**Kick-off memo: lunar rover test vehicle**

A research group needs a lunar rover test vehicle for use on Earth, to rehearse how two people in pressure suits drive and work alongside the vehicle's own computers. It will live in hot, dusty desert camps, and the group's technicians will maintain it with ordinary hand tools. We build one.

**Targets**
- Carry 900 kg: two suited crew at 170 kg each, and the rest as equipment.
- Weigh at most 816 kg (1,800 lb) empty, for the group's trailer.
- With the wheels straight, stay within 3.5 m long, 2.5 m wide and 2.7 m high.
- Run on 72 V batteries. Reach 13 km/h and cover 8 km per charge, fully loaded.
- Climb, descend and park on 10° slopes fully loaded. The ground is mostly firm, with soft patches. Descents may begin with full batteries.
- Keep every wheel on the ground with a 100 mm stone under any one of them.
- Turn inside a 9 m circle.
- Accept driving by gloved crew, by radio or by its computers.
- Stop on command from either seat, from outside or by radio, despite any single fault in the stop circuit. It must hold itself when power is lost.
- Let one seat adjust by hand, 80 mm in height and 10° in recline, for suit trials.
- Seats and steps take 1.7 kN, the crew's handhold 1 kN and a recovery point 10 kN.

**Customer's equipment to be carried**
- Four laptops, 340 × 290 × 50 mm, kept out of the sun.
- A forward laser scanner, 156 mm wide.
- Two stereo cameras, at least 2 m up, that can look around.
- A liquid air vessel, 250 mm in diameter and 400 mm high.

Cost matters moderately: spend on safety and sound standard parts, not on finish. The maker is a general fabrication and prototype shop with machining, sheet work, welding, printing and sewing, and has outside suppliers for casting, forging, moulding, extrusion, heat treatment, coatings and circuit boards.

The designer's answer:

**What the desert asks of each wheel**

I size for 900 kg empty, more than the rover may weigh, plus 900 kg of load. A 10° slope then asks 1,800 × 9.81 × sin 10° = 3.07 kN, or 276 Nm at each of four 360 mm radius wheels. Soft soil, taken as a drag of 9% of the weight, raises that to 417 Nm. A laden rear wheel puts about 4.5 kN on its suspension. I allow 2.5 g, so 11 kN.

**Design decisions**

1. **Crew between the axles, wheels outside narrow ends.** The wheelbase is 2,300 mm and the track 1,760 mm. At full lock a tyre swings in to about 580 mm from the centreline. The end bays are therefore only 445 mm to each side, while the crew's bay has 700 mm. A frame of constant width would either squeeze the crew or block the steering.

2. **Keels join the three bays.** The end rails stop at the cross rails, 255 mm inboard of the side rails, so bending there would twist the cross rails. Two 51 mm square keels under the floor lap the end rails and carry the moment on. The frame is welded 6061 tube, 76 × 51 × 4.8 mm. The cross members that carry the lower wishbones have 6.35 mm walls.

3. **One drive per wheel.** A central motor would need two differentials and four steered half-shafts, and an open differential loses drive at its lightest wheel. Each wheel instead has a motor, a 40:1 planetary gearbox and a spring-applied brake.
   - Rated torque is 11 × 40 × 0.95 = 418 Nm.
   - The brake holds 12 × 40 = 480 Nm.
   - At 4,300 rpm the rover does about 14.5 km/h.
   - The price is a heavy drive on the unsprung side.

4. **The hub carries the wheel, the gearbox only turns it.** Two 50 × 80 × 20 mm taper roller bearings sit either side of the tyre's middle plane, so the wheel doesn't overhang them. The gearbox shaft is keyed into the hub. The hub is 42CrMo4, with ground bearing seats and seal land.

5. **Springs lie across the vehicle.** The drive fills the axle line from 527 mm outward. An upright coil-over would hit it, or stand beside it and twist the wishbone. A lever on each lower wishbone works a coil-over under the deck instead.
   - With arms of 150 and 405 mm, the 420 N/mm spring gives 420 × (150/405)² = 58 N/mm at the wheel.
   - Travel is 29 mm down and 116 mm up from the empty stance.
   - A 100 mm stone under one wheel of a stiff frame on four equal springs moves each wheel by 100/4 = 25 mm.

6. **Steel wishbones.** The lower legs are 40 × 60 × 4 mm tube. At the root each sees 4.5 kN × 375 mm / 2 / 11,500 mm³ = 73 MPa, and about 180 MPa at 2.5 g. Welded 6061 would yield there; S355 doesn't. The lower ball carries the corner along its bore, so it is a GE 30 spherical bearing in a cup, rated 40 kN axially. The upper ball carries none of the weight, and is a rod end.

7. **Both axles steer.** Steering only the front, at 35° inner and 25° outer lock, needs a circle of about 11 m. With both axles it is about 7.3 m. The arms suit single-axle steering, so the tyres scrub a little when both steer.
   - Each rack gives 0.95 Nm × 80 × 0.65 / 12 mm = 4.1 kN, or about 320 Nm per kingpin with the wheels straight. I estimate a need of 300 Nm. At full lock the inner wheel's lever shrinks to about 70 mm, so that need takes about 6.1 kN, which is over the rack's rating but within its 8 kN peak.
   - If one wheel takes the rack's 8 kN peak, the steering arm's two dowels see 8 × 165 / 62 = 21 kN each. They are hardened, 10 mm in diameter, and relieve the screws of shear.

8. **Batteries at both ends.** Six 12.8 V, 100 Ah lithium iron phosphate blocks give 7.7 kWh, three in the nose and three in the rack, which spreads their weight over both axles. They weigh 80 kg, where lead ones would weigh 192 kg. Each block's built-in protection must be rated for the whole string's voltage and for 200 A, which many such blocks aren't. Four drive controllers at 40 A, two steering controllers at 10 A and the converter draw 190 A at most, behind 200 A fuses. A brake chopper burns descent energy that full batteries can't take. It switches in at 86 V, between the charger's 84 V and the 87.6 V that the blocks allow.

9. **Stopping removes torque and applies brakes.** Every stop device opens two loops, each holding its own force-guided relay. The relays' contacts are in series, so one stuck relay can't keep the supply on. They drop the main contactor and also the rail that feeds the brakes and enables torque, so a welded contactor doesn't keep the rover moving.

10. **A trial seat and a plain seat.** The left seat rises on crossed arms, which keep its tray level. Seven pin positions cover 97 mm, and the back reclines 16° in three positions. At the lowest setting 1.7 kN pushes 1.7 / 0.717 = 2.4 kN into two 8 mm pins, or 24 MPa in shear. The sling's upper three straps leave their bars at 12°, so 500 N per bar becomes 2.35 kN inward. That bends a 25 mm bar to about 320 MPa, so the bars are solid 7075 and aren't welded. The right seat is fixed.

11. **A handhold without welds at its foot.** At 1 kN, each 38 × 5 mm post sees 1,000 × 728 / 2 / 3,800 = 96 MPa at its socket's mouth. That is sound in unwelded 6061-T6, but close to the limit of a welded foot. The posts are therefore bolted into heavier welded sockets.

12. **Equipment on slotted profile.** The nose box, scanner stand and camera arch are mostly sawn profile, so panels slide in and the crossbar's sensor plate can move along its slot. The black ASA rear panel has 3.6 mm of play in length: 740 mm × 95 × 10⁻⁶ × 50 K = 3.5 mm. A dab of silicone holds its middle to the sill, so it grows toward both ends and doesn't rattle. Its 271 mm height grows by 1.3 mm, but has only 0.8 mm of play under the lid, so it and the side panels, which are as high, must be cut 1 mm lower. A cloth shade covers the laptops. The cameras' tilt axes stand at 2,200 mm, with dust bags for parking.

**Making one**

- Saw and weld the frame tubes, with vent holes where they are closed. Laser-cut metal plates, pivot lugs and grilles; mill the 70 mm thick tow lugs and rout the plastic panels; bend trays and the display hood.
- Ream the hanger holes in line after welding. Shim packs take up what welding leaves of the gaps.
- Turn hubs, uprights, shafts and spacers. Drill and ream each upright's dowel holes through its own two plates, and keep the three as a marked set.
- Buy the drives, racks, dampers, wheels, batteries and electronics. Coil the springs and press them solid once before fitting.
- Print only the stop board's cover and the cable clamps. No piece justifies a mould or die.

**Assembly and service**

1. Weld, ream and paint the frame; fit its rivet nuts.
2. Hang the steering racks, then the lower wishbones with their coil-overs, then the upper ones.
3. Build each drive on the bench, bolt it between its wishbones and add the tie rod.
4. Fit the nose box and rack with batteries and controllers, then seats, handhold, console and steps.
5. Raise the arch, fit the cameras and bolt on the wheels.
6. Lay the cables; those in the nose go in before its lid, and those along the floor before their clamps and the seats. Power and signals have separate lanes beside the spine. About 560 mm of cable loops freely to each drive, for steering and bump.

A window in one hanger at each corner lets the damper's outer pin be withdrawn. The right grille unscrews to reach the front main fuse. Other work in the nose means lifting a lid that carries the laptops and scanner, which I accept for a compact box. The whole weighs about 40 kg, so the laptops and the scanner stand are first unplugged, unscrewed and lifted off.

**Check against the brief**

| Target | Verdict |
|---|---|
| 900 kg load | Lower wishbone legs met at 2.5 g of vertical load; spring levers, anchors, frame and keel laps to be worked out at that load, then proof-loaded |
| 816 kg empty | Not shown: about 788 kg by estimate. With six lead batteries, 192 kg, it would be about 900 kg, 10% over; the lithium ones, about 80 kg, give 900 − 192 + 80 = 788 kg, but cost more. That leaves only 28 kg in hand on an estimate, so every piece's weight must be added up before release, and the rover must be weighed |
| 3.5 × 2.5 × 2.7 m | Met: 3.11 × 2.12 × 2.38 m; about 2.40 m high with a bagged camera tilted |
| 72 V, 13 km/h | Met: 14.5 km/h by gearing, and even soft soil asks only 1.59 kN × 3.6 m/s = 5.7 kW of the drives' 4 × 2.4 = 9.6 kW |
| 8 km | To be tested: with soft soil all the way, drag takes 3.5 kWh at the ground, about 4.6 kWh with losses and electronics, out of the batteries' nominal 7.7 kWh; lead ones would give only about 4.3 kWh at this rate |
| 10° slope | Firm ground met, 276 of 418 Nm; soft soil isn't shown: 417 Nm on an assumed drag has no continuous margin, so the motors' heat must be tested there, at about 7.6 km/h |
| Descent and parking | Parking met, also without power, as springs apply the brakes: 480 against 276 Nm. A full-speed stop downhill puts 14.8 kJ × 480 / (480 − 276) / 4 = 8.7 kJ into each brake, which its maker must confirm; chopper to be tested, at full speed for one minute or 5 km/h continuously, and with a battery's protection open |
| 100 mm stone | Met on level ground, by only 4 mm: 25 mm needed, 29 mm of droop when empty. Springs made for 900 kg would hold the lighter rover 112 × 9.81 / 4 / 58 = 4.7 mm higher and use that margin up, so they are coiled 4.7 × 150 / 405 = 1.7 mm shorter; they are slack in about the last 4 mm, where the wheels' own weight keeps them down. The margin rests on estimated corner loads, so each must be weighed and its spring collar set |
| 9 m circle | Met: about 7.3 m with both axles |
| Three ways of driving | Provided by hand controller, radio and computers; to be tested |
| Stop despite one fault | Met in the circuit's layout; to be tested fault by fault. The left rider's button is on the console's left side, 64 mm ahead of the seat pad; on the nose box it would be nearly 0.8 m ahead, beyond a seated arm's reach. The extinguisher lifts out 15 mm in front of it. Its reach in a suit is to be tested too |
| Adjustable seat | Met: 97 mm and 16° |
| Seats, 1.7 kN | Lift pins met; scissor arms, sling sockets and fixed seat to be proof-loaded |
| Steps, 1.7 kN | Not shown: 1.7 kN × 138 mm = 235 Nm hangs on one M12 bolt. The peg's 25 mm foot stays shut only with 235 / 4.04 = 58 kN of preload, where class 8.8 gives about 40, so it needs a wider foot, and then a test |
| Handhold, 1 kN | Posts met: 96 MPa with the pull at mid-bar, and at most 192 MPa with it over one post, of the 240 at which 6061-T6 yields; socket welds to be proof-loaded |
| Recovery, 10 kN | Bumper met for a straight pull, at up to 83 MPa with it on a lug's inner hole, where welded 6061 yields at about 105; lug welds to be proof-loaded |
| Customer's equipment | Places met, with the cameras' tilt axes at 2.2 m; shade for the laptops partly missed, as the cloth is open at both ends and lets in low sun from ahead or behind. Its side hems hang 9 mm below the lid's top, so none comes in under them. End flaps must close it to the sun, with openings for the cables and hooded vents to let out the laptops' 4 × 60 W. If the air is to warm by only 10 K, the vents must pass 240 / (1.1 × 1,005 × 10) = 0.022 m³/s; their size, or a fan, has to be worked out, and the heat under the cloth be tested |
| Hot, dusty camps | Not shown: the nose's mesh lets dust in, so its units' sealing, and every drive's and battery's rating in the camp's heat, must be checked |
| Ordinary hand tools | Missed at the hubs: the nuts' pin socket and the bearings' puller must come with the rover |
| Moderate cost | Not costed; parts and hours must be priced before release |

Three suspension points stay open. At full bump the spring wire sees about 535 MPa, or 715 MPa with the curvature factor, so its life needs testing. A laden rear wheel keeps only 59 mm of bump, and harder hits reach the rubber and then the damper's stop, whose strength its maker must state. Clearance under the laden rear pivots is about 140 mm, so large rocks must be driven round; whether the group's ground allows that is still to be asked.

The model that follows doesn't have the shade's end flaps and vents, the step pegs' wider feet or the lower ASA panels yet, and they hold up its release.

design.py (build123d, millimetres) builds the pieces and their assembly, and ends with product, the parts list, where each made piece names the folder of its shop programs. Its other words: bodies: what moves as one, the first standing still; joins: how the copies of a body hold; joints: a tree, each at 0 in the pose drawn; stops: copies that meet at the end of a range; loops: pins that close a linkage; couples: gears, screws, belts and cables; rolls: how it runs on the floor; springs: their two ends; cables: drawn only; order: each copy with the way it comes from, and how far; show: about six seconds of the product at work; along: threaded on before the wire is fixed; carries: the load of its use; yearly: how many are made in a year; spec: the ratings, loads, sizes and flows of such a product; drives: what moves each axis; tools: tool points with their payload; tolerances: datums, sizes and fits that matter, by piece. Part 1 of 6:

FILE: design.py
"""Two-seat electric rover testbed: four driven, steered and sprung wheels, two seats and a sensor arch.

The nose points to -x, the left side is -y, and the origin lies on the ground midway between the wheels.
"""
from collections import defaultdict
from contextlib import contextmanager
from math import acos, asin, atan2, copysign, cos, degrees, hypot, pi, radians, sin, tan

from build123d import *


# ---------------------------------------------------------------- sizes
# Stock sheet and plate, named by their inch sizes
T_1_16, T_1_8, T_3_16, T_1_4, T_5_16, T_3_8, T_1_2, T_5_8, T_3_4 = 1.52, 3.04, 4.76, 6.35, 7.94, 9.53, 12.7, 15.88, 19.05
PITCH = {3: 0.5, 4: 0.7, 5: 0.8, 6: 1, 8: 1.25, 10: 1.5, 12: 1.75, 16: 2}
CLEAR = {3: 3.4, 4: 4.5, 5: 5.5, 6: 6.6, 8: 9, 10: 11, 12: 13.5}
FINE = 1.5  # pitch of rod ends, hub nut and switch bushings
VENT = 3.2  # lets the air out of a tube that is welded shut
FITTED_M12, SUNK_M5, SUNK_M8, SLIP = 12.2, 11.3, 18, 0.4
RIVET_NUTS = {5: (7, 10, 14), 8: (11, 14, 17)}  # hole, countersunk head and length, where a wall is too thin to tap
RIVET_GRIP = 7  # their thread begins so far under the head

# Stock sections: width, height and wall (0 for a solid bar), or diameter and wall
FRAME_TUBE, KEEL_TUBE, SHELF_TUBE, BRACE_TUBE = (51, 76, 4.8), (51, 51, 3.2), (25, 51, 3), (40, 40, 3)
MEMBER_TUBE = (*FRAME_TUBE[:2], T_1_4)  # the cross members that carry the wishbones have a heavier wall
SEAT_TUBE, BEAM_TUBE, LEG_TUBE, SHADE_BAR = (25, 25, 2.5), (60, 60, 5), (40, 60, 4), (20, 20, 0)
GRAB_TUBE, BACK_TUBE, ARM_TUBE, SOCKET_TUBE, GRAB_SOCKET = (38, 5), (25, 5), (25, 4), (38.1, 6.35), (51, 6.35)
# Slotted profiles: half size, half mouth, lip, half width under the lip, floor, half floor, core hole
SLOT_40, SLOT_25 = (20, 4.1, 16, 10, 8, 5, 6.8), (12.5, 3.25, 10.3, 6.5, 5, 3.3, 5)
BAR, SMALL_BAR = 2 * SLOT_40[0], 2 * SLOT_25[0]
THROUGH_40, THROUGH_25, PLUG_HEAD, PLUG_SHANK = 8.1, 6.4, 3, 10

# Stance
AXLE_X, HALF_TRACK, TYRE_R = 1150, 880, 360
AXLE_Z = TYRE_R

# Frame
TUBE_W, TUBE_H = FRAME_TUBE[:2]
FLOOR_Z = 384
FRAME_TOP, FRAME_Z = FLOOR_Z + TUBE_H, FLOOR_Z + TUBE_H / 2
BAY_FRONT, BAY_REAR, BAY_HALF = -600, 660, 700
END_LENGTH, END_HALF = 810, 445
SIDE_Y, END_Y, INNER_HALF = BAY_HALF - TUBE_W / 2, END_HALF - TUBE_W / 2, END_HALF - TUBE_W
SIDE_LENGTH, SPINE_LENGTH = BAY_REAR - BAY_FRONT - TUBE_W, BAY_REAR - BAY_FRONT - 2 * TUBE_W
MEMBER_X = 150  # cross members before and behind each axle
MEMBER_FACE = MEMBER_X - TUBE_W / 2
KEEL_HALF, TONGUE_W, TONGUE_R = 870, 63, 20  # two keels carry the end rails on under the floor, which has a tongue over each of their ends
DECK_TOP, DECK_HALF, DECK_SCREW_Y = FRAME_TOP + T_1_4, 424, 330
TOW_Y, TOW_LENGTH, TOW_HEIGHT, TOW_BASE, TOW_LOBE_R, TOW_LOBE_Y, TOW_ROOT_R, TOW_PIN = 290, 206, 70, 12, 28, 58, 11, 20.5
TOW_PIN_Y = 21
STEP_X, STEP_TOP, STEP_SIZE, STEP_PEG_Z, CLEAT_SCREWS = -424, 454, (90, 232), 266, (-36, 0, 36)
CLEAT = (T_3_4, 25.4)  # under the side rail, behind the step plate
CLEAT_Z = FLOOR_Z - CLEAT[1] / 2
PEG_TAP = (12, 26)
STEP_PEG = [(0, 0), (12.5, 0), (12.5, 138), (17, 146), (17, 158), (14, 166), (8, 170), (0, 170)]
HANDLE_X, HANDLE_FOOT, HANDLE_SPAN, HANDLE_RISE, HANDLE_D, HANDLE_BEND = 64, 432, 178, 168, 20, 36
GUSSET_X, GUSSET_Y = 398, 690

# Wheel drive: z is the distance outboard of the tyre's middle plane
RIM_R, BEAD_R, WELL_R, RIM_HALF, RIM_LIP, RIM_WALL = 208, 190, 172, 89, 100, 3
WHEEL_HOLES, WHEEL_BOLTS, WHEEL_BOLT_R, WHEEL_FACE, DISC_T = 10, 5, 65, 60, 6
WHEEL_BOLT, WHEEL_BORE, SEAT_CONE = 14, 84.1, 60  # the wheel's standard: 5 on 130, M14 x 1.5 with cone seats
TREAD_BLOCKS, TREAD_DEPTH, TREAD_LENGTH, SIDE_RIB = 54, 9, 30, (300, 306, 118)
TREAD_ROWS = [(-116, -76), (-73, -46), (-43, -16), (-13, 13), (16, 43), (46, 73), (76, 116)]
SHAFT_R, KEY_W, KEY_TOP = 16, 10, 19.3  # DIN 6885 key for the gearbox's 32 shaft
CONE_R, CUP_R, BEARING_W, CUP_W, SEAL_R, SEAL_W, LAND_R = 25, 40, 20, 15.5, 42.5, 8, 28  # ISO 355 bearings 32010, back to back
SHOULDER_Z, HUB_TAIL, HUB_NOSE, BOSS_R, HUB_ROOM_R, HUB_FLANGE = 30, -60, 112, 42, 20.5, 14  # inside the wheel
GEARBOX_Z, PILOT_R, PILOT_DEPTH = -75, 55, 5  # 110 H7 gearbox pilot with eight M8 on 152
SPACER_W, HUB_NUT_W, CUP_SEAT_R, CUP_STOP_R, NUT_ROOM_R = 32, 16, CUP_R - 0.025, 36, 50  # the cups are pressed against a shoulder between them
OUTER_CUP_Z = SHOULDER_Z - BEARING_W
INNER_CUP_Z = OUTER_CUP_Z - SPACER_W
INNER_BEARING_Z = INNER_CUP_Z - BEARING_W
GEARBOX_BOLTS, GEARBOX_BOLT_R, GEARBOX_FLANGE_R, DRIVE_R = 8, 76, 85, 66
MOTOR_Z, BRAKE_Z, ENCODER_Z, TAIL_Z, MOTOR_FLANGE = -175, -295, -330, -353, 8
BRAKE_BOLT_R, ENCODER_BOLT_R, GLAND_Z, GLAND_R, MOTOR_BOX, MOTOR_FINS = 45, 34, -205, 100, (88, 40, 44), (10, 10, 5, 8)  # fins: count, pitch, gap, depth
GEAR_RATIO = 40
UPRIGHT_R, UPRIGHT_FLAT, UPRIGHT_STEP, UPRIGHT_NOSE, NOSE_R = 100, 92, -20, 44.5, 52
PLATE_SCREWS, PLATE_THREAD = [(x, z) for x in (-22, 22) for z in (-61, -34)], 24
PLATE_DOWELS, DOWEL, DOWEL_DEPTH, DOWEL_SEAT, DOWEL_SLIP = [(x, -47.5) for x in (-31, 31)], (10, 32), 16, 9.98, 10.03  # 21 kN on each at the rack's peak force
UPRIGHT_OUTSIDE = [(NOSE_R - 2, UPRIGHT_NOSE), (NOSE_R, UPRIGHT_NOSE - 2), (NOSE_R, UPRIGHT_STEP + 6), (NOSE_R + 6, UPRIGHT_STEP),
                   (UPRIGHT_R, UPRIGHT_STEP), (UPRIGHT_R, GEARBOX_Z)]
INBOARD_BORE = [(PILOT_R + 0.5, GEARBOX_Z), (PILOT_R, GEARBOX_Z + 0.5), (PILOT_R, GEARBOX_Z + PILOT_DEPTH + 0.5), (NUT_ROOM_R, GEARBOX_Z + PILOT_DEPTH + 0.5),
                (NUT_ROOM_R, INNER_CUP_Z - CUP_W - 1), (CUP_SEAT_R + 1, INNER_CUP_Z - CUP_W - 1), (CUP_SEAT_R, INNER_CUP_Z - CUP_W), (CUP_SEAT_R, INNER_CUP_Z), (CUP_STOP_R, INNER_CUP_Z)]
OUTBOARD_BORE = [(SEAL_R + 0.5, UPRIGHT_NOSE), (SEAL_R, UPRIGHT_NOSE - 0.5), (SEAL_R, UPRIGHT_NOSE - SEAL_W), (CUP_R + 0.5, UPRIGHT_NOSE - SEAL_W),
                 (CUP_R + 0.5, OUTER_CUP_Z + CUP_W + 1), (CUP_SEAT_R, OUTER_CUP_Z + CUP_W), (CUP_SEAT_R, OUTER_CUP_Z), (CUP_STOP_R, OUTER_CUP_Z)]
HUB_THREAD_END = INNER_BEARING_Z + 2
HUB_OUTSIDE = [(CONE_R - 1, HUB_TAIL), (CONE_R, HUB_TAIL + 1), (CONE_R, SHOULDER_Z), (LAND_R - 0.5, SHOULDER_Z), (LAND_R, SHOULDER_Z + 1), (LAND_R, WHEEL_FACE - HUB_FLANGE - 1.5),
               (LAND_R + 1.5, WHEEL_FACE - HUB_FLANGE), (80, WHEEL_FACE - HUB_FLANGE), (80, WHEEL_FACE), (BOSS_R, WHEEL_FACE), (BOSS_R, HUB_NOSE - 1), (BOSS_R - 1, HUB_NOSE)]
HUB_INSIDE = [(HUB_ROOM_R + 0.5, HUB_NOSE), (HUB_ROOM_R, HUB_NOSE - 0.5), (HUB_ROOM_R, 5), (SHAFT_R, 5), (SHAFT_R, HUB_TAIL + 0.5), (SHAFT_R + 0.5, HUB_TAIL)]
CAP_FLANGE, CAP_BOLT_R = 10, 35
HUB_CAP = [(0, -4), (HUB_ROOM_R - 0.6, -4), (HUB_ROOM_R - 0.1, -3.5), (HUB_ROOM_R - 0.1, 0), (BOSS_R, 0), (BOSS_R, CAP_FLANGE), (29.5, CAP_FLANGE), (29.5, 42), (25.5, 46), (21, 46), (21, 62), (17, 66), (0, 66)]
CONE_SPACER = (CONE_R + 5, CONE_R + 0.1)

# Suspension: y from the vehicle's middle, z from the ground
KINGPIN = 90  # inboard of the tyre's middle
BALL_END, TIE_END = (20, 16, 19, 26, 9, 24, 32, 78), (14, 12, 14.5, 20, 7, 18, 26, 58)  # thread, bolt, ball, head, half width, half height, neck, reach
# The lower ball carries the corner: a spherical bearing GE 30 in a cup, 11 kN along its bore at 2.5 g
RACE_R, RACE_HALF, KNUCKLE_R, KNUCKLE_NECK, KNUCKLE_ABOVE, KNUCKLE_BELOW = 23.5, 9, 20.35, 13, 32, 24
BALL_CUP, CUP_LIP_R, CIRCLIP, CIRCLIP_GROOVE = (31, 32, 76, 70), 20.5, (20, 1.75), (24.75, 1.85)  # radius, height, width and reach; DIN 472 circlip 47
SAFETY_WASHER, HARD_WASHER = (17, 50, 4), (13, 30, 3)  # bore, outside, thickness
PLATE_FACE = UPRIGHT_FLAT + T_3_4
UPPER_PIVOT, LOWER_PIVOT, UPPER_SPREAD = (472, 499), (385, 242), 215
UPPER_BALL, LOWER_BALL = (HALF_TRACK - KINGPIN, AXLE_Z + PLATE_FACE + BALL_END[5]), (HALF_TRACK - KINGPIN, AXLE_Z - PLATE_FACE - KNUCKLE_ABOVE)
UPPER_LENGTH, LOWER_LENGTH = (hypot(b[0] - a[0], b[1] - a[1]) for a, b in ((UPPER_PIVOT, UPPER_BALL), (LOWER_PIVOT, LOWER_BALL)))
UPPER_SLOPE, LOWER_SLOPE = (degrees(atan2(b[1] - a[1], b[0] - a[0])) for a, b in ((UPPER_PIVOT, UPPER_BALL), (LOWER_PIVOT, LOWER_BALL)))
DROOP, BUMP = -4, 16  # of the lower wishbone, from the empty vehicle's stance: 29 down and 116 up at the wheel
APEX, APEX_LENGTH, APEX_LEG_X = (40, 40), 84, 21
APEX_BACK, CAP_BACK = BALL_END[6] + BALL_END[0] / 2 + APEX[0], BALL_CUP[3] + T_1_2
BUSH_BORE, BUSH_SEAT, BUSH_FLANGE, BUSH_LENGTH, END_PLAY = 22, 25, 2, 18, 0.4  # flanged bush: 15 MPa under a laden rear wheel
PIVOT_R, PIVOT_PLAY, SHIM, SHIM_R = BUSH_BORE / 2 - 0.015, 0.1, 2, 16  # shim packs make up what welding leaves of each gap
SHAFT_CHROME = 0.015  # the lower shafts are ground under size by their plating
GROUND_SHAFT_R = PIVOT_R - SHAFT_CHROME
EYE, EYE_LENGTH, EYE_FACE = (50, 36), 38, 32
SLEEVE_HALF = EYE_LENGTH / 2 + BUSH_FLANGE + PIVOT_PLAY
LUG_GAP, HANGER_GAP, SHAFT_HALF = SLEEVE_HALF + SHIM, MEMBER_FACE - T_5_8, MEMBER_FACE + 2
BEAM_HALF, LOWER_LEG_X = HANGER_GAP - SHIM - PIVOT_PLAY - BUSH_FLANGE - T_3_4, 62  # the lower wishbones' inner ends
HANGER_FOOT, SHAFT_TAP, PIN_WAY = 26, (6, 12), 28
HANGER_GUSSET, HANGER_GUSSET_Y = (45, 115, 6, 8), 376  # under the cross member, down the hanger, toes, and cope for the hanger's weld
LEAD_CLIP, CLIP_RISE, CLIP_T, CLIP_W = (-35, 68), 22, 2.5, 15  # the wheel cable's clip: its screw from the pivot
LEVER, ANCHOR, DAMPER_EYE, DAMPER_PIN = (-42, 148), (48, 394), 32, (16, 60, 12, 18)  # the coil-overs lie under the decks; pin: shoulder and thread
# 420 N/mm: a wheel's spring holds 1.4 kN as drawn and 6.4 kN at full bump, and a rubber joins in after 69.
# With 900 kg aboard a rear wheel's holds 4.2 kN and has 59 of its bump left, a front wheel's 2.8 kN and 89.
SPRING_WIRE, SPRING_D, SPRING_COILS, SPRING_FREE, SPRING_SEAT = 21, 116, 5.5, 9.2, 40  # SPRING_FREE: so much longer than fitted
DAMPER_R, DAMPER_NECK, DAMPER_END, PISTON_R, PISTON_Z, PISTON_T, BUMP_RUBBER = 26, 30, 191, 22, 110, 14, (28, 44)

# Steering
STEER_ARM = (165, 128)  # toward the vehicle's middle, and inboard of the tyre's middle
RACK_X, RACK_Z, RACK_END_Y, RACK_HALF, RACK_TRAVEL, RACK_FOOT_Y = 240, 333, 375, 270, 74, 170  # 35 deg of lock at the inner wheel and 25 at the outer
RACK_BAR_R, RACK_FLAT, PINION_R, PINION_Z, PINION_BOX, GEARMOTOR_BOLT = 12.5, 10, 12, 24.6, 32, 34
TIE_OUTER = (STEER_ARM[0], HALF_TRACK - STEER_ARM[1], AXLE_Z - UPRIGHT_FLAT + TIE_END[5])
TIE_INNER = (RACK_X, RACK_END_Y, RACK_Z - RACK_FLAT - TIE_END[5])
TIE_NECK = TIE_END[6] + TIE_END[0] / 2
TIE_LENGTH, TIE_R, TIE_TAP = (Vector(TIE_OUTER) - Vector(TIE_INNER)).length - 2 * TIE_NECK, 11, (TIE_END[0], 30)

# Nose box
NOSE_FRONT, NOSE_REAR, NOSE_Y, NOSE_HEIGHT, GRILLE_LENGTH = -1370, -635, 380, 300, 252
LID_Z = DECK_TOP + NOSE_HEIGHT
LID_TOP, SILL_Z = LID_Z + T_5_16, DECK_TOP + BAR / 2
PANEL_IN, PANEL_PLAY = SLOT_40[4] + 0.3, 0.8  # the lid seats on the posts, clear of the panels' edges
PANEL_Z = SILL_Z + SLOT_40[4]
PANEL_HEIGHT, PANEL_HALF = LID_Z - PANEL_Z - PANEL_PLAY, NOSE_Y - PANEL_IN
REAR_PANEL_GAP, SIDE_PANEL_GAP = 1.8, 0.8  # at each end of the black plastic panels, which grow in the sun
REAR_PANEL_HALF, SIDE_PANEL_X = NOSE_Y - SLOT_40[4] - REAR_PANEL_GAP, NOSE_FRONT + PANEL_IN + GRILLE_LENGTH + SIDE_PANEL_GAP
SIDE_PANEL_LENGTH = NOSE_REAR - SLOT_40[4] - SIDE_PANEL_GAP - SIDE_PANEL_X
GRILLE_RIM, GRILLE_TOP, GRILLE_BAR, MESH_HOLE, MESH_PITCH = 24, 12, 10, 13, 22
HATCH_RIM, HATCH_LAP = (30, 20), 7  # the right grille unscrews, for the fuses: its frame's rim at the post and sill, and elsewhere
NOSE_POSTS = [(x, y) for x in (NOSE_FRONT, NOSE_REAR) for y in (-NOSE_Y, NOSE_Y)]
END_SILL_NUTS, SIDE_SILL_NUTS = (-220, 220), (-1220, -780)
TRUNK_Z, TRUNK_SLOT = 735, (20, 118, 36)  # in the rear panel
LID_HOLE, FLOOR_HOLE = (-1050, -200, 44), (-515, -200, 30)  # x, y and diameter of the cable ways
SHADE_POSTS, SHADE_TOP, SHADE_HEM, SHADE_SAG, SHADE_T = (-1090, NOSE_REAR), 1168, 765, 17, 1
SHADE_Y = NOSE_Y + BAR / 2 + SHADE_BAR[0] / 2
SHADE_SCREWS = {SHADE_POSTS[0]: (SILL_Z,), SHADE_POSTS[1]: (SILL_Z, LID_Z - 30)}
LAPTOP, LAPTOP_X, MAT_T = (290, 340, 50), -850, 5
BATTERY, BATTERY_X, TERMINAL_X, TERMINAL_H = (330, 172, 220), (-835, 880), 135, 18  # 12.8 V 100 Ah blocks
STRAP_WIDTH, STRAP_FOOT, STRAP_SCREW_X, PACK_PLAY, BEND_R = 60, 34, 18, 0.3, 4  # trays and hold-downs
BATTERY_LIP, LAPTOP_LIP = 64, 72
# The blocks vary by 2 each way: foam takes that up along and above them, slotted stops at the row's ends, and draw rods in height
BATTERY_PAD, PAD_SQUEEZED, STOP_SLOT, SLOT_WASHER, DRAW_ROD = (500, 50, 12), 8, 8, (6.4, 17, 3), 270
BATTERY_PACK = (BATTERY[0] + 2 * (PAD_SQUEEZED - PACK_PLAY), 3 * BATTERY[1], BATTERY[2])
ROD_Y = BATTERY_PACK[1] / 2 + STRAP_FOOT - 8
LAPTOP_PACK = (LAPTOP[0], 2 * LAPTOP[1], 2 * LAPTOP[2] + MAT_T)

# Laser scanner and its stand
SCANNER_AT, SCANNER_TILT, SCANNER_HALF, SCANNER_DEPTH, SCANNER_HEIGHT, WINDOW_Z = (-1235, 935), 14, 78, 150, 175, (10, 105)
SCANNER_SCREWS = [(-50, 128), (-28, 42)]
STAND_FEET, STAND_RAIL, STAND_X, STAND_TOP, STAND_BOLTS, METER_BOLTS = (-1315, -1145), (-1335, -1120), -1240, 1156, (960, 1070), (25, 55)
STAND_Y, STAND_Z, WASHER_M6 = SCANNER_HALF + T_3_8 + SMALL_BAR / 2, LID_TOP + BAR + SMALL_BAR, 1.6
HASP_WIDTH, HASP_DROP, HASP_RISE, HASP_RUN, HASP_SCREWS, LAMP_BOLT, LAMP_SCREW = 90, 36, 56, 40, (-28, 28), 42, 15
HASP_X = NOSE_FRONT - BAR / 2

# Grab frame and console
GRAB_X, GRAB_POSTS, GRAB_TOP = BAY_FRONT + TUBE_W / 2, (-545, -75), 1268
GRAB_DEPTH, GRAB_BOLT = 80, 40  # the posts stand in sockets, so that no weld weakens their feet
GRAB_PEG, PEG_HOLE, PEG_RISE, GRAB_STRAP_Y, WEBBING = [(0, 0), (7.96, 0), (7.96, 45), (3, 95), (0, 95)], 16, 3, -470, (50, 1.5)
POST_X, POST_TOP, DISPLAY_ARM_Z, DISPLAY_X = 26, 945, 850, -367
CHEEK_SCREWS, CONTROLLER_SCREWS = [(x, z) for x in (6, 46) for z in (815, 930)], [(-92, 937), (-34, 900)]
CONTROLLER, CONTROLLER_AT, STICK_Z, STICK_SWING = (90, TUBE_W, 65), (-60, 885), 42, 15
STICK_GRIP, KEY_LENGTH, KEY_TRAVEL = ((102, 158), (78, 289)), 60, 3  # the enabling key lies on the grip's right side
CONSOLE_STOP, CONSOLE_RESET = (96, 900), (96, 840)  # on the right cheek
LEFT_STOP = (112, 870)  # on the left cheek, behind the extinguisher's way out
DISPLAY, DISPLAY_Z, DISPLAY_SCREWS = (75, 197, 255), 915, [(y, z) for y in (-50, 50) for z in (60, 160)]  # VESA 100
HOOD_RIDGE, HOOD_SLOPE, HOOD_LENGTH, HOOD_DROP, HOOD_SCREWS = (-355, 1222), 20, 205, 143, [(-15, -75), (-15, -120)]
EXTINGUISHER_AT, EXTINGUISHER_R, CLIP_X, CLIP_SCREWS = (42, -80, 466), 35, POST_X + 20, (560, 680)

# Left seat: x and z as on the vehicle, y from the seat's middle
SEAT_Y, SCISSOR_REAR, SCISSOR_SPAN, SCISSOR_LOW, SCISSOR_RISE, SCISSOR_W = -365, 565, 290, 410, 325, 42
SCISSOR_FRONT, SCISSOR_HIGH = SCISSOR_REAR - SCISSOR_SPAN, SCISSOR_LOW + SCISSOR_RISE
SCISSOR_LENGTH, SCISSOR_ANGLE = hypot(SCISSOR_SPAN, SCISSOR_RISE), degrees(atan2(SCISSOR_RISE, SCISSOR_SPAN))
LIFT_RANGE = (-14, 8)
RAIL_Y, RAIL_HALF, RAIL_ENDS, RAIL_SCREWS, PAN_SCREWS = 254, SCISSOR_LOW - FLOOR_Z, (165, 600), (179, 400, 588), (181, 365, 450)
ROLLER_R, ROLLER_FLANGE, JOURNAL_R, SEAT_SHAFT_R, WASHER_T, PIN_D = 11, 1.4, 8, 12.5, 2, 8
SEAT_PLAY, PIN_LENGTH, PIN_PULL, PIVOT_THREAD = 0.25, 35, 40, 12.5
OUTER_ARM_Y = RAIL_Y - ROLLER_FLANGE - END_PLAY - T_3_8
INNER_ARM_Y = OUTER_ARM_Y - SEAT_PLAY - WASHER_T - T_1_2
SHAFT_SHOULDER, SHAFT_END, PIN_BORE, PIN_DEPTH = OUTER_ARM_Y + T_3_8, RAIL_Y + T_1_2 - 0.6, 8.2, 30
ROLLER = [(JOURNAL_R + 0.1, 0), (14, 0), (14, ROLLER_FLANGE), (ROLLER_R, ROLLER_FLANGE), (ROLLER_R, 13), (ROLLER_R - 0.5, 13.5), (JOURNAL_R + 0.1, 13.5)]
LOCK_PITCH, LOCK_HOLES, LOCK_SCREWS = 16, range(-4, 3), [(196, -19), (345, -19)]
PAN_Z, PAD, PAD_X, COVER_T = SCISSOR_HIGH + RAIL_HALF, (364, 534, 55, 22), 358, 1.5
BACK_PIVOT, BACK_ANGLE, BACK_LENGTH, BACK_R, BACK_RECLINE = (520, 740), 52, 455, 35, 16
BACK_STOP, BACK_STOP_R, BACK_LOCK_R, BACK_TIE_R = 10, 68, 95, 150
BACK_Y = RAIL_Y + T_1_2 + WASHER_T + SEAT_PLAY
LATCH_Y, SLING_D, SOCKET_LENGTH, SOCKET_SCREW = BACK_Y + T_3_4, 25, 80, 12
SLING_Y, SLING_ANGLE, SLING_LENGTH, SLING_TAIL, SLING_SAG = LATCH_Y + T_1_4 + SOCKET_TUBE[0] / 2, 32, 535, 25, 12
SLING_STRAPS, SLING_HEM, FOOT_SAG = [15 + 118 * k for k in range(4)], 71, 2  # from the bars' free ends; the lowest strap lies over the pad
LAP, SEAM, LOOP_ANGLE, LOOP_BEND = 75, 0.02, 35, 10  # a strap's end is box-stitched on to it over LAP
KNOB, KNOB_TAP, PIVOT_CAP_R = (16, 8, 1.5), (8, 16), 25

# Right seat
CHAIR_Y, CHAIR_WIDTH, CHAIR_FRAME_Y, CHAIR_FRONT, CHAIR_Z = 335, 410, 180, 100, 635
CHAIR_BACK, CHAIR_LEAN, CHAIR_STAY_TOP = (624, 675), 13, 430
CUSHION, BACKREST = (325, CHAIR_WIDTH, 95, 28), (505, CHAIR_WIDTH, 196, 28)

# Rear rack, arch and shelf
RACK_SIDE_Y, RACK_FRONT, RACK_BACK, RACK_END, RACK_TOP, RACK_TIE_X = 415, 665, 1490, 1500, 925, 1205
RACK_HOLES, RACK_HOLE_D = [(760 + 96 * k, 835) for k in range(8)], 76
RACK_SHOULDER = (770, 880)  # the front hole is open to the top, so that the sling clears it with the seat low and reclined
RACK_WINDOWS = [(715, 848, 600, 688), (915, 1050, 533, 718), (1090, 1235, 590, 708), (1275, 1470, 575, 708)]
TIE_DOWN, TIE_DOWN_HOLES = (25, 1.5, 150), (3, 5)
RACK_ARCHES, RACK_ARCH_TOP = [(705, 870), (940, 1400)], 510
CHOPPER, CHOPPER_AT, CHOPPER_SCREWS, CHOPPER_GLAND = (480, 150, 100), (-20, 730), [(i * 250, j * 40) for i in (-1, 1) for j in (-1, 1)], (190, 55)  # behind the rack
ISOLATOR_AT, OUTSIDE_STOP, PANEL_HOLE = (300, 740), (-300, 850), 22.5  # on the rear plate
ARCH_X, ARCH_Y, ARCH_FOOT, ARCH_SPLICE, ARCH_TOP, SILL_FRONT = 1335, 495, 550, 1600, 2010, 900
OUTRIGGER_BOLTS, POST_BOLT_Z = [(1070, ARCH_FOOT), (1240, ARCH_FOOT), (1135, 775)], 898
SPACER_R, SLEEVE_R, LONG_SPACER = 15, 8, ARCH_Y - BAR / 2 - RACK_SIDE_Y - T_3_16
BRACE_X, BRACE_LEAN = 940, 23
BRACE_LENGTH = (ARCH_X - BAR / 2 - BAR / 2 * cos(radians(BRACE_LEAN)) - BRACE_X) / sin(radians(BRACE_LEAN)) - PLUG_HEAD - 1
BRACE_FOOT_BOLTS, BRACE_HEAD_BOLTS, SILL_BOLTS, KNEE_BOLTS, SPLICE_BOLT = (40,), (BRACE_LENGTH - 70, BRACE_LENGTH - 20), (918, 968), (1365, 1480), 40
SHELF_Z, SHELF_FRONT, SHELF_REAR, SHELF_END = 1221, 1030, 1450, 1560
SHELF_TOP, SHELF_HALF = SHELF_Z + SHELF_TUBE[1] / 2 + T_3_16, ARCH_Y - BAR / 2
SHELF_BOLT_X = BRACE_X + (SHELF_Z - ARCH_FOOT - BAR / 2) * tan(radians(BRACE_LEAN))
CROSSBAR_TOP = ARCH_TOP + BAR
SENSOR_PLATE, SENSOR_NUTS = (130, 600), (-275, 60)
HEAD_X, HEAD_Y, HEAD_NUT, HEAD_BOLT, PAN_BASE, TILT_Z, CRADLE_TOP = 1272, 450, 45, 38, 56, 2200, 55  # the heads under their bags
HEAD_TILTS, PAN_RANGE, TILT_RANGE = {-1: 5, 1: 20}, 160, 45
CAMERA, CAMERA_SCREWS, BAG_T, BAG_HEM, BAG_SLANT = (220, 84, 78), (-48, 48), 1, -205, 33
# The dust bag, by heights from the tilt axis: z, half length, half width, fullness, depth of its creases
BAG_ROWS = [(-300, 122, 90, 3, 2), (-235, 127, 89, 3.2, 4), (-170, 130, 86, 4, 5), (-105, 136, 78, 4, 5), (-40, 143, 70, 4, 4), (25, 150, 62, 5, 3), (72, 156, 58, 5, 2),
            (102, 160, 56, 5, 1), (118, 160, 53, 5, 0), (128, 156, 47, 5, 0), (CRADLE_TOP + CAMERA[2] + BAG_T, 149, 39, 5, 0)]

# Cased units: length, width, height, and sockets along and across the top; each has a flange with a screw at both ends of its length
CASE_FLANGE, CASE_EAR, SOCKET_R, SOCKET_H, SOCKET_IN = 3, 8, 8, 6, 14
CASES = {"Drive controller": (180, 120, 60, 2, 3), "Steering controller": (110, 85, 42, 2, 3), "Bus block": (150, 60, 40, 5, 2), "Main fuse": (100, 45, 45, 3, 1), "Branch fuses": (80, 50, 35, 2, 2),
         "Contactor": (66, 66, 76, 2, 2), "Converter": (170, 100, 55, 2, 3), "Charger": (300, 280, 170, 2, 2), "Navigator": (130, 90, 65, 1, 1), "Nose hub": (110, 70, 40, 3, 3),
         "Radio case": (450, 175, 84, 2, 4), "Network switch": (140, 75, 54, 2, 2), "Video transmitter": (260, 140, 26, 2, 2), "Satellite receiver": (220, 105, 58, 2, 1),
         "Shelf fuses": (160, 100, 70, 2, 1)}
# Where they stand: name, x, y, turn
AXLE_CASES = [("Drive controller", 1130, -245, 90), ("Drive controller", 1130, 245, 90), ("Steering controller", 1115, 0, 90)]
FRONT_CASES = [(name, -x, y, turn) for name, x, y, turn in AXLE_CASES] + [("Bus block", -1290, 0, 90), ("Nose hub", -1304, -205, 90), ("Main fuse", -1304, 205, 90)]
REAR_CASES = AXLE_CASES + [("Bus block", 1300, 225, 90), ("Main fuse", 1440, 330, 90), ("Branch fuses", 1378, 325, 90), ("Contactor", 1400, 205, 0), ("Converter", 1430, -275, 90)]
FLOOR_CASES, SPINE_CASES = [("Charger", 335, CHAIR_Y, 0)], [("Navigator", 330, 0, 0)]
SHELF_CASES = [("Radio case", 1340, -70, 90), ("Network switch", 1155, -305, 0), ("Video transmitter", 1120, 280, 90)]
SENSOR_CASES, HUNG_CASES = [("Satellite receiver", ARCH_X, -125, 90)], [("Shelf fuses", 1138, -265, 90)]
CREW_CAMERA_Y, CREW_CAMERA_BOLT = 200, 76
MOTOR_HOLE, STEER_HOLE = (1240, 255, 44), (1075, 105, 30)  # cable ways in the decks
VESSEL_X, VESSEL_R, VESSEL_BOLT_R, VESSEL_FOOT, VESSEL_HEIGHT = 1345, 125, 138, 6, 400
BOARD, BOARD_AT, BOARD_HOLES, STANDOFF = (100, 130, 1.6), (1322, -235), [(x, y) for x in (-45, 45) for y in (-60, 60)], 10
BOARD_PLUGS = {"supply": (36, 32), "contactor": (36, 0), "brakes": (36, -32), "left stop": (-36, 42), "console stop": (-36, 13), "radio stop": (-36, -16), "outside stop": (-36, -40)}
COVER_POST, COVER_WALL, COVER_GAP, GASKET, COVER_HOLE = 40, 3, 2, (3, 2), 10  # the board's dust cover, and its gasket's thickness and margin
# Cables' diameters: 3 x 10 mm2 with screened pairs, 2 x 16, 2 x 10, 1 x 35, 2 x 2.5; then one core of 6 or 4 mm2, or several smaller ones in a sheath
HYBRID, DUMP, FEEDER, HEAVY, FEED, LEAD, SIGNAL, THIN = 18, 16, 14, 12, 9, 7, 6, 5
LANES = {"navigator": 18, "left stop": 30, "hub": 39, "control": 49, "console": 58, "plus": 72, "minus": 88, "series": 104}  # y beside the spine
CLAMPED = {"left stop": THIN, "hub": LEAD, "control": LEAD, "console": THIN, "plus": HEAVY, "minus": HEAVY, "series": HEAVY}
LANE_RISE, CLAMP, CLAMP_BOLTS = HEAVY / 2 + 1, (16, 22), [(-350 + 270 * k, 120) for k in range(4)]  # clamps on the floor: width and height
TERMINAL_R, LUG_Z, GROMMET_LIP = 9, TERMINAL_H / 2 + 1, 3

# Materials and finishes
ALU, ALU_SHEET, ALU_PROFILE, ALU_SOFT, ALU_STRONG = "aluminium 6061-T6", "aluminium 5052-H32", "aluminium 6063-T6", "aluminium 6061-T4", "aluminium 7075-T6"
STEEL, ALLOY_STEEL, STAINLESS = "structural steel S355", "alloy steel 42CrMo4", "stainless steel 303"
WHITE, BLACK, GREY, BRIGHT = "white paint", "black paint", "#6d7278 paint", "aluminium"
WHITE_CLOTH, NAVY_CLOTH, BLUE_WEBBING = "#f1f1ee fabric", "#27466f fabric", "#2b4aa5 fabric"

X, Y, Z = Vector(1, 0, 0), Vector(0, 1, 0), Vector(0, 0, 1)
BOTH = (-1, 1)
RISING, SINKING = (Align.CENTER, Align.CENTER, Align.MIN), (Align.CENTER, Align.CENTER, Align.MAX)
PIECES = {}


def made(name, material, finish):
    """Lists the piece that the function below makes."""
    def listed(function):
        PIECES[name] = {"folder": function.__name__.removeprefix("make_"), "material": material, "finish": finish}
        return function
    return listed


def bought(name, sold_as, finish, grams, **more):
    """Lists the bought part that the function below draws."""
    def listed(function):
        PIECES[name] = {"bought": sold_as, "finish": finish, "grams": grams, **more}
        return function
    return listed


def thread(d, start, end, male=False, pitch=None):
    return {"male": male, "d": d, "pitch": pitch or PITCH[d], "from": list(start), "to": list(end)}


# ---------------------------------------------------------------- sketches and features
def polar(r, angle, about=(0, 0)):
    return about[0] + r * cos(radians(angle)), about[1] + r * sin(radians(angle))


def ring_of(r, count, start=0):
    return [polar(r, start + 360 * k / count) for k in range(count)]


def square_of(half):
    return [(x * half, y * half) for x in BOTH for y in BOTH]


def turned_by(point, angle, about=(0, 0)):
    return polar(hypot(*point), degrees(atan2(point[1], point[0])) + angle, about)


def wrap(*circles):
    """The face inside a band laid anticlockwise round corners (x, y) and circles (x, y, r); a negative r is a hollow."""
    circles, runs, edges = [(*c, 0)[:3] for c in circles], [], []
    for (ax, ay, ar), (bx, by, br) in zip(circles, circles[1:] + circles[:1]):
        heading = atan2(by - ay, bx - ax) + asin((ar - br) / hypot(bx - ax, by - ay))
        out = Vector(sin(heading), -cos(heading))
        runs.append((Vector(ax, ay) + out * ar, Vector(bx, by) + out * br, Vector(cos(heading), sin(heading))))
    for (start, end, way), (onward, _, _) in zip(runs, runs[1:] + runs[:1]):
        edges.append(Edge.make_line(start, end))
        if (onward - end).length > 1e-6:
            edges.append(Edge.make_tangent_arc(end, way, onward))
    return Face(Wire(edges))


def ribbon(start, heading, t, *moves):
    """The section of a bent strip, along its middle line: a move is a length, or (inner radius, angle to the left)."""
    here, sides = Vector(start), {-1: [], 1: []}
    left = lambda h: Vector(-sin(radians(h)), cos(radians(h)))
    ends = [Edge.make_line(here + left(heading) * t / 2, here - left(heading) * t / 2)]
    for move in moves:
        if isinstance(move, tuple):
            r, angle = copysign(move[0] + t / 2, move[1]), move[1]
            centre = here + left(heading) * r
            for side, edges in sides.items():
                edges.append(Edge.make_three_point_arc(*(centre - left(heading + angle * f) * (r - side * t / 2) for f in (0, 0.5, 1))))
            heading += angle
            here = centre - left(heading) * r
        else:
            step = Vector(polar(move, heading))
            for side, edges in sides.items():
                edges.append(Edge.make_line(*(p + left(heading) * side * t / 2 for p in (here, here + step))))
            here += step
    ends.append(Edge.make_line(here + left(heading) * t / 2, here - left(heading) * t / 2))
    return Face(Wire([ends[0], *sides[1], ends[1], *sides[-1][::-1]]))


def polygon(points):
    return Face(Wire.make_polygon([Vector(p) for p in points]))


def eye_of(r, t):
    """A strap that is looped anticlockwise round a bar of radius r and sewn to itself: its moves from the tail's end to where the lap begins, and the tail's length."""
    middle, bend, (c, s) = r + t / 2, LOOP_BEND + t / 2, polar(1, LOOP_ANGLE)
    slant = (middle * (1 + c) - t - SEAM - bend * (1 - c)) / s
    tail = (middle + bend) * s + slant * c + LAP
    return [tail, (r, 180 + LOOP_ANGLE), slant, (LOOP_BEND, -LOOP_ANGLE)], tail


def slot_outline(profile, closed=False):
    """Corners and hollows of a slotted profile; closed: the two side slots are skinned over."""
    half, mouth, lip, under, floor, base, _ = profile
    room = [(lip, -under), (floor + under - base, -under), (floor, -base), (floor, base), (floor + under - base, under), (lip, under)]
    corners, hollows = [], []
    for k, (c, s) in enumerate(((1, 0), (0, 1), (-1, 0), (0, -1))):
        turn = lambda points: [(x * c - y * s, x * s + y * c) for x, y in points]
        skinned = closed and k % 2 == 0
        corners += turn([(half, 1 - half), *([] if skinned else [(half, -mouth), (lip, -mouth), *room, (lip, mouth), (half, mouth)]), (half, half - 1)])
        hollows += [turn(room)] * skinned
    return corners, hollows


def section(stock, closed=False):
    """The section of a stock bar: a slotted profile, a box tube, or a round tube."""
    with BuildSketch() as s:
        if len(stock) > 3:
            corners, hollows = slot_outline(stock, closed)
            add(polygon(corners))
            for hollow in hollows:
                Polygon(*hollow[::-1], align=None, mode=Mode.SUBTRACT)
            Circle(stock[-1] / 2, mode=Mode.SUBTRACT)
        elif len(stock) == 3:
            Rectangle(*stock[:2])
            if stock[2]:
                Rectangle(stock[0] - 2 * stock[2], stock[1] - 2 * stock[2], mode=Mode.SUBTRACT)
        else:
            Circle(stock[0] / 2)
            Circle(stock[0] / 2 - stock[1], mode=Mode.SUBTRACT)
    return s.sketch


def sawn(sketch, length, start=0, end=0):
    """A bar along x from 0 to length; start and end are its mitres, positive where the +y side lies further on."""
    spare = 60 if start or end else 0
    extrude(Plane.YZ.offset(-spare) * sketch, length + 2 * spare, dir=X)
    if spare:
        split(bisect_by=Plane((0, 0, 0), z_dir=(1, -tan(radians(start)), 0)), keep=Keep.TOP)
        split(bisect_by=Plane((length, 0, 0), z_dir=(1, -tan(radians(end)), 0)), keep=Keep.BOTTOM)


def turned(profile, mode=Mode.ADD):
    """A round body about z from its half section (r, z)."""
    revolve(Plane.XZ * polygon(profile), Axis.Z, mode=mode)


def rod(r, low, high, at=((0, 0),), mode=Mode.ADD, on=Plane.XY):
    """Cylinders between two heights over a plane."""
    with Locations(*(on.location * Pos(x, y, low) for x, y in at)):
        Cylinder(r, high - low, align=RISING, mode=mode)


def bore(r, low, high, at=((0, 0),), on=Plane.XY):
    rod(r, low, high, at, Mode.SUBTRACT, on)


def block(xs, ys, zs, mode=Mode.ADD):
    with Locations((min(xs), min(ys), min(zs))):
        Box(*(max(v) - min(v) for v in (xs, ys, zs)), align=Align.MIN, mode=mode)


def drill(points, d, depth, way=Z):
    """Holes from points on a face that looks along way."""
    with Locations(*(Plane(p, z_dir=way).location for p in points)):
        Cylinder(d / 2, depth, align=SINKING, mode=Mode.SUBTRACT)


def blind(points, d, depth, way=Z):
    """Drilled holes that end in the drill's point."""
    drill(points, d, depth, way)
    with Locations(*(Plane(Vector(p) - way * depth, z_dir=-way).location for p in points)):
        Cone(d / 2, 0, 0.3 * d, align=RISING, mode=Mode.SUBTRACT)


def tap_drill(d):
    return round(d - PITCH.get(d, FINE) + 0.01, 1)


def tapped(points, d, depth, way=Z):
    """Blind threads, drilled three pitches deeper."""
    blind(points, tap_drill(d), depth + 3 * PITCH.get(d, FINE), way)
    drill(points, d, depth, way)


def rivet_holes(points, d, way=Z):
    """Countersunk holes for rivet nuts, through one wall."""
    hole, head, _ = RIVET_NUTS[d]
    drill(points, hole, RIVET_GRIP, way)
    with Locations(*(Plane(p, z_dir=way).location for p in points)):
        Cone(hole / 2, head / 2, (head - hole) / 2, align=SINKING, mode=Mode.SUBTRACT)


def pierce(points, d):
    """Holes in the sketch of a plate."""
    with Locations(*points):
        Circle(d / 2, mode=Mode.SUBTRACT)


def window(x0, x1, y0, y1, r=6):
    with Locations(((x0 + x1) / 2, (y0 + y1) / 2)):
        RectangleRounded(x1 - x0, y1 - y0, r, mode=Mode.SUBTRACT)


def vent(x, stock, side=-1):
    drill([(x, side * stock[0] / 2, 0)], VENT, stock[-1] + 1, Y * side)


def case_screws(cases):
    return [polar(side * (CASES[name][0] / 2 + CASE_EAR), turn, (x, y)) for name, x, y, turn in cases for side in BOTH]


def strap_screws(pack, x=0):
    return [(x + i * STRAP_SCREW_X, j * (pack[1] / 2 + STRAP_FOOT - 8)) for i in BOTH for j in BOTH]


# ---------------------------------------------------------------- frame
@made("Side rail", ALU, WHITE)
def make_side_rail():
    with BuildPart() as p:
        sawn(section(FRAME_TUBE), SIDE_LENGTH, -45, 45)
        rivet_holes([(STEP_X - GRAB_X, TUBE_W / 2, 0)], 8, Y)
        vent(SIDE_LENGTH / 2, FRAME_TUBE)
    return p.part


@made("Front cross rail", ALU, WHITE)
def make_front_cross_rail():
    with BuildPart() as p:
        sawn(section(FRAME_TUBE), 2 * SIDE_Y, -45, 45)
        vent(SIDE_Y / 2, FRAME_TUBE)
    return p.part


@made("Rear cross rail", ALU, WHITE)
def make_rear_cross_rail():
    with BuildPart() as p:
        sawn(section(FRAME_TUBE), 2 * SIDE_Y, -45, 45)
        vent(SIDE_Y / 2, FRAME_TUBE)
    return p.part


@made("Spine", ALU, WHITE)
def make_spine():
    with BuildPart() as p:
        sawn(section(FRAME_TUBE), SPINE_LENGTH)
        rivet_holes([(x - BAY_FRONT - TUBE_W, y, TUBE_H / 2) for x, y in case_screws(SPINE_CASES)], 5)
        vent(SPINE_LENGTH / 4, FRAME_TUBE, 1)
    return p.part


@made("End rail", ALU, WHITE)
def make_end_rail():
    with BuildPart() as p:
        sawn(section(FRAME_TUBE), END_LENGTH - TUBE_W / 2, 0, 45)
        vent(150, FRAME_TUBE)
    return p.part


@made("Keel", ALU, BLACK)
def make_keel():
    """Laps both end rails of its side, and takes their moment past the cross rails; its +y side is up, and its ends are open."""
    with BuildPart() as p:
        sawn(section(KEEL_TUBE), 2 * KEEL_HALF - KEEL_TUBE[0], -45, 45)
    return p.part


@made("Bumper", ALU, WHITE)
def make_bumper():
    with BuildPart() as p:
        sawn(section(FRAME_TUBE), 2 * END_Y, -45, 45)
        vent(END_Y, FRAME_TUBE)
    return p.part


@made("Tail bar", ALU, WHITE)
def make_tail_bar():
    with BuildPart() as p:
        sawn(section(FRAME_TUBE), 2 * END_Y, -45, 45)
        vent(END_Y, FRAME_TUBE)
    return p.part


def member():
    sawn(section(MEMBER_TUBE), 2 * INNER_HALF)
    rivet_holes([(INNER_HALF + k * DECK_SCREW_Y, 0, TUBE_H / 2) for k in BOTH], 8)
    drill([(INNER_HALF, 0, -TUBE_H / 2)], VENT, RIVET_GRIP, -Z)


@made("Axle member", ALU, WHITE)
def make_axle_member():
    with BuildPart() as p:
        member()
    return p.part


@made("Steering member", ALU, WHITE)
def make_steering_member():
    with BuildPart() as p:
        member()
        rivet_holes([(INNER_HALF + y, 0, -TUBE_H / 2) for _, y in RACK_FEET], 8, -Z)
    return p.part


@made("Anchor stub", ALU, WHITE)
def make_anchor_stub():
    with BuildPart() as p:
        sawn(section(FRAME_TUBE), MEMBER_FACE - DAMPER_EYE / 2 - T_1_2)
        vent(50, FRAME_TUBE)
    return p.part


@made("Anchor plate", ALU, WHITE)
def make_anchor_plate():
    """Takes the inner eyes of an axle's two coil-overs; drawn about their middle."""
    top = FRAME_TOP - ANCHOR[1]
    with BuildPart() as p:
        with BuildSketch():
            add(wrap((-ANCHOR[0], 0, 25), (ANCHOR[0], 0, 25), (36, top - 4, 4), (-36, top - 4, 4)))
            pierce([(k * ANCHOR[0], 0) for k in BOTH], DAMPER_PIN[0])
        extrude(amount=T_1_2)
    return p.part


def hanger():
    """Carries a lower pivot shaft from a cross member; drawn about the pivot."""
    low, heel = FLOOR_Z - LOWER_PIVOT[1], HANGER_FOOT - 16
    with BuildSketch() as s:
        add(wrap((-heel, -heel, 16), (heel, -heel, 16), (-14, low + 58, 8), (-108, low + 58, 8), (-108, low, 8)))
        pierce([(0, 0)], BUSH_BORE)
    extrude(s.sketch, T_5_8)


@made("Hanger", ALU, BLACK)
def make_hanger():
    """Its window lets the damper's outer pin be drawn back, to change a coil-over."""
    with BuildPart() as p:
        hanger()
        bore(PIN_WAY / 2, 0, T_5_8, [turned_by(LEVER, LOWER_SLOPE)])
    return p.part


@made("Locking hanger", ALU, BLACK)
def make_locking_hanger():
    """A screw from below keeps the shaft from turning and sliding; another holds the wheel cable's clip."""
    with BuildPart() as p:
        hanger()
        drill([(0, -HANGER_FOOT, T_5_8 / 2)], CLEAR[SHAFT_TAP[0]], HANGER_FOOT, -Y)
        bore(3, 0, T_5_8, [LEAD_CLIP])
    return p.part


@made("Hanger gusset", ALU, BLACK)
def make_hanger_gusset():
    """Braces a hanger against the wheel's pull and braking; drawn from the corner between hanger and cross member."""
    width, depth, toe, cope = HANGER_GUSSET
    with BuildPart() as p:
        with BuildSketch():
            add(polygon([(0, -cope), (0, -depth), (toe, -depth), (width, -toe), (width, 0), (cope, 0)]))
        extrude(amount=T_1_2)
    return p.part


@made("Pivot lug", ALU, WHITE)
def make_pivot_lug():
    """Saddles the end rail's outer corner; drawn about the upper pivot."""
    face, top = END_HALF - UPPER_PIVOT[0], FRAME_TOP - UPPER_PIVOT[1]
    with BuildPart() as p:
        with BuildSketch():
            add(wrap((face, top - 66), (face + 10, top - 66), (0, 0, 20), (face - 19, top + 8), (face - 19, top), (face, top)))
            pierce([(0, 0)], FITTED_M12)
        extrude(amount=T_3_8)
    return p.part

@made("Floor", ALU, WHITE)
def make_floor():
    with BuildPart() as p:
        with BuildSketch() as s:
            with Locations(((BAY_FRONT + BAY_REAR) / 2, 0)):
                Rectangle(SIDE_LENGTH, 2 * SIDE_Y)
            with GridLocations(0, 2 * END_Y, 1, 2):
                Rectangle(2 * KEEL_HALF + TONGUE_R, TONGUE_W)
            fillet(s.vertices(), TONGUE_R)
            pierce([(x, SEAT_Y + k * (RAIL_Y + T_1_2 / 2)) for x in RAIL_SCREWS for k in BOTH], CLEAR[6])
            pierce([FLOOR_HOLE[:2]], FLOOR_HOLE[2])
        extrude(amount=T_3_16)
        rivet_holes([(x, y, T_3_16) for x, y in case_screws(FLOOR_CASES) + CLAMP_BOLTS], 5)
    return p.part


@made("Rail gusset", ALU, WHITE)
def make_rail_gusset():
    with BuildPart() as p:
        with BuildSketch():
            add(wrap((0, 0), (204, 0), (196, 70, 8), (184, 70, 8), (12, 16, 12)))
            pierce([(14, 15), (60, 14), (160, 14)], 8.5)
        extrude(amount=T_1_4)
    return p.part


@made("Tow lug", ALU, "#a9aeb5 paint")
def make_tow_lug():
    """Two lobes with upright pin holes on one base, which is welded all round; +y faces away from the bumper."""
    half = TOW_LENGTH / 2
    with BuildPart() as p:
        with BuildSketch() as s:
            with Locations((0, TOW_BASE / 2)):
                Rectangle(TOW_LENGTH, TOW_BASE)
            with Locations(*((k * TOW_LOBE_Y, TOW_BASE) for k in BOTH)):
                Circle(TOW_LOBE_R)
            with Locations((0, -TOW_LOBE_R)):
                Rectangle(TOW_LENGTH, 2 * TOW_LOBE_R, mode=Mode.SUBTRACT)
            fillet([v for v in s.vertices() if abs(v.Y - TOW_BASE) < 0.01 and abs(v.X) < half - 1], TOW_ROOT_R)
            pierce([(k * TOW_LOBE_Y, TOW_PIN_Y) for k in BOTH], TOW_PIN)
        extrude(amount=TOW_HEIGHT)
    return p.part


@made("Step plate", ALU, BRIGHT)
def make_step_plate():
    """Hangs from the side rail; drawn about the rail's middle."""
    with BuildPart() as p:
        with BuildSketch():
            with Locations((0, STEP_TOP - FRAME_Z - STEP_SIZE[1] / 2)):
                SlotOverall(STEP_SIZE[1], STEP_SIZE[0], rotation=90)
            pierce([(0, 0)], CLEAR[8])
            pierce([(x, CLEAT_Z - FRAME_Z) for x in CLEAT_SCREWS], CLEAR[6])
            pierce([(0, STEP_PEG_Z - FRAME_Z)], CLEAR[12])
        extrude(amount=T_1_2)
    return p.part


@made("Step cleat", ALU, WHITE)
def make_step_cleat():
    with BuildPart() as p:
        Box(STEP_SIZE[0], *CLEAT)
        bore(3, -CLEAT[0] / 2, CLEAT[0] / 2, [(x, 0) for x in CLEAT_SCREWS], Plane.XZ)
    return p.part


@made("Step peg", STAINLESS, "stainless steel")
def make_step_peg():
    with BuildPart() as p:
        turned(STEP_PEG)
        tapped([(0, 0, 0)], *PEG_TAP, -Z)
    return p.part


@made("Side handle", ALU_SOFT, WHITE)
def make_side_handle():
    with BuildPart() as p:
        with BuildLine(Plane.XZ) as path:
            FilletPolyline((0, 0), (0, HANDLE_RISE), (HANDLE_SPAN, HANDLE_RISE), (HANDLE_SPAN, 0), radius=HANDLE_BEND)  # bend radius
        with BuildSketch():
            Circle(HANDLE_D / 2)
        sweep(path=path.line)
    return p.part


# ---------------------------------------------------------------- wheel and drive
ROAD_WHEEL = "steel wheel 7J x 15, 5 on 130 for M14 cone-seat bolts, centre bore 84.1, with mounted tubeless turf tyre 28.5 x 9.5-15"


@bought("Tyre", ROAD_WHEEL, "black rubber", 13000, material="rubber NR")
def make_tyre():
    def crown(z):
        return TYRE_R - 17 * (z / 104) ** 2

    side = [(BEAD_R, RIM_HALF), (RIM_R + 1, RIM_HALF), (RIM_R + 6, 102)]
    roots = [(crown(z) - TREAD_DEPTH, z) for z in (100, 74.5, 44.5, 14.5)]
    air = [(BEAD_R, 74), (215, 80), (235, 98), (275, 106), (318, 96), (334, 60), (338, 0)]
    with BuildPart() as p:
        with BuildSketch(Plane.XZ):
            with BuildLine():
                for k in BOTH:
                    Polyline(*((r, k * z) for r, z in air[::-1] + side))
                    ThreePointArc((RIM_R + 6, k * 102), (268, k * 119), (316, k * 113))
                    Polyline(*((r, k * z) for r, z in [(316, 113), (318, 114), (321, 110), *roots, (roots[-1][0], 0)]))
            make_face()
        revolve(axis=Axis.Z)
        for k in BOTH:
            turned([(SIDE_RIB[0] - 2, k * 112), (SIDE_RIB[0], k * (SIDE_RIB[2] + 1)), (SIDE_RIB[1], k * SIDE_RIB[2]), (SIDE_RIB[1] + 2, k * 112)])
        blocks = []
        for row, (low, high) in enumerate(TREAD_ROWS):
            near, far = sorted((low, high), key=abs)
            shoulder = [(crown(104), copysign(104, far)), (327, copysign(113, far)), (323, copysign(107, far))] if abs(far) > 104 else [(crown(far), far), (crown(far) - 14, far)]
            lug = Solid.extrude(Plane.XZ.offset(-TREAD_LENGTH / 2) * polygon([(crown(near) - 14, near), (crown(near), near), *shoulder]), -Y * TREAD_LENGTH)
            blocks += [lug.rotate(Axis.Z, 360 * (k + row / 2) / TREAD_BLOCKS) for k in range(TREAD_BLOCKS)]
        add(blocks, clean=False)
    return p.part


def seat_r(height):
    """A wheel bolt's seat, so far over the hub's face."""
    return WHEEL_BOLT / 2 + 1 + height * tan(radians(SEAT_CONE / 2))


@bought("Wheel", ROAD_WHEEL, WHITE, 8500, material="steel")
def make_wheel():
    seat, well, t = BEAD_R, WELL_R, RIM_WALL
    outer = [(RIM_R, -RIM_LIP), (RIM_R, -RIM_HALF), (seat, -RIM_HALF), (seat, -60), (well, -42), (well, 15), (seat, 36), (seat, RIM_HALF), (RIM_R, RIM_HALF), (RIM_R, RIM_LIP)]
    inner = [(RIM_R - t, RIM_LIP), (RIM_R - 6, RIM_HALF + t), (seat + 2, RIM_HALF + t), (seat - t, RIM_HALF - t), (seat - t, 37), (well - t, 16), (well - t, -43), (seat - t, -61),
             (seat - t, t - RIM_HALF), (seat + 2, -RIM_HALF - t), (RIM_R - 6, -RIM_HALF - t), (RIM_R - t, -RIM_LIP)]
    with BuildPart() as p:
        revolve(Plane.XZ * ribbon((WHEEL_BORE / 2, WHEEL_FACE + DISC_T / 2), 0, DISC_T, 37, (8, 62), 22, (12, -94), 26, (60, -14), 40, (8, -44), 9), Axis.Z)
        with BuildSketch(Plane.XY.offset(WHEEL_FACE - 15)):
            with PolarLocations(0, WHEEL_HOLES):
                add(wrap((151, 0, 17), (164, -13, 8), (164, 13, 8)))
        extrude(amount=70, mode=Mode.SUBTRACT)
        with Locations(*((x, y, WHEEL_FACE) for x, y in ring_of(WHEEL_BOLT_R, WHEEL_BOLTS))):
            Cone(seat_r(0), seat_r(DISC_T), DISC_T, align=RISING, mode=Mode.SUBTRACT)
        turned(outer + inner)
        rod(4, WHEEL_FACE - 8, WHEEL_FACE + 28, [polar(177, 180 / WHEEL_HOLES)])
    return p.part


@bought("Wheel bolt", "wheel bolt M14 x 1.5 x 24 with 60 deg cone seat, class 10.9", "zinc steel", 65, threads=[thread(WHEEL_BOLT, (0, 0, 0), (0, 0, -18), True, FINE)])
def make_wheel_bolt():
    """z = 0 is the hub's face."""
    r, seat = WHEEL_BOLT / 2, DISC_T + 1
    with BuildPart() as p:
        turned([(0, -18), (r - 1, -18), (r, -17), (r, 1), (seat_r(1), 1), (seat_r(seat), seat), (seat_r(seat), seat + 3), (0, seat + 3)])
        hexagon(19, seat + 3, seat + 16)
    return p.part


@made("Hub", ALLOY_STEEL, "zinc steel")
def make_hub():
    """From bar that is bought quenched and tempered; its bearing seats and seal land are ground."""
    with BuildPart() as p:
        turned(HUB_OUTSIDE + HUB_INSIDE)
        block((0, KEY_TOP), (-KEY_W / 2, KEY_W / 2), (HUB_TAIL, 5), Mode.SUBTRACT)
        bore(WHEEL_BOLT / 2, WHEEL_FACE - HUB_FLANGE, WHEEL_FACE, ring_of(WHEEL_BOLT_R, WHEEL_BOLTS))
        tapped([(x, y, HUB_NOSE) for x, y in ring_of(CAP_BOLT_R, WHEEL_BOLTS, 36)], 6, 13)
    return p.part
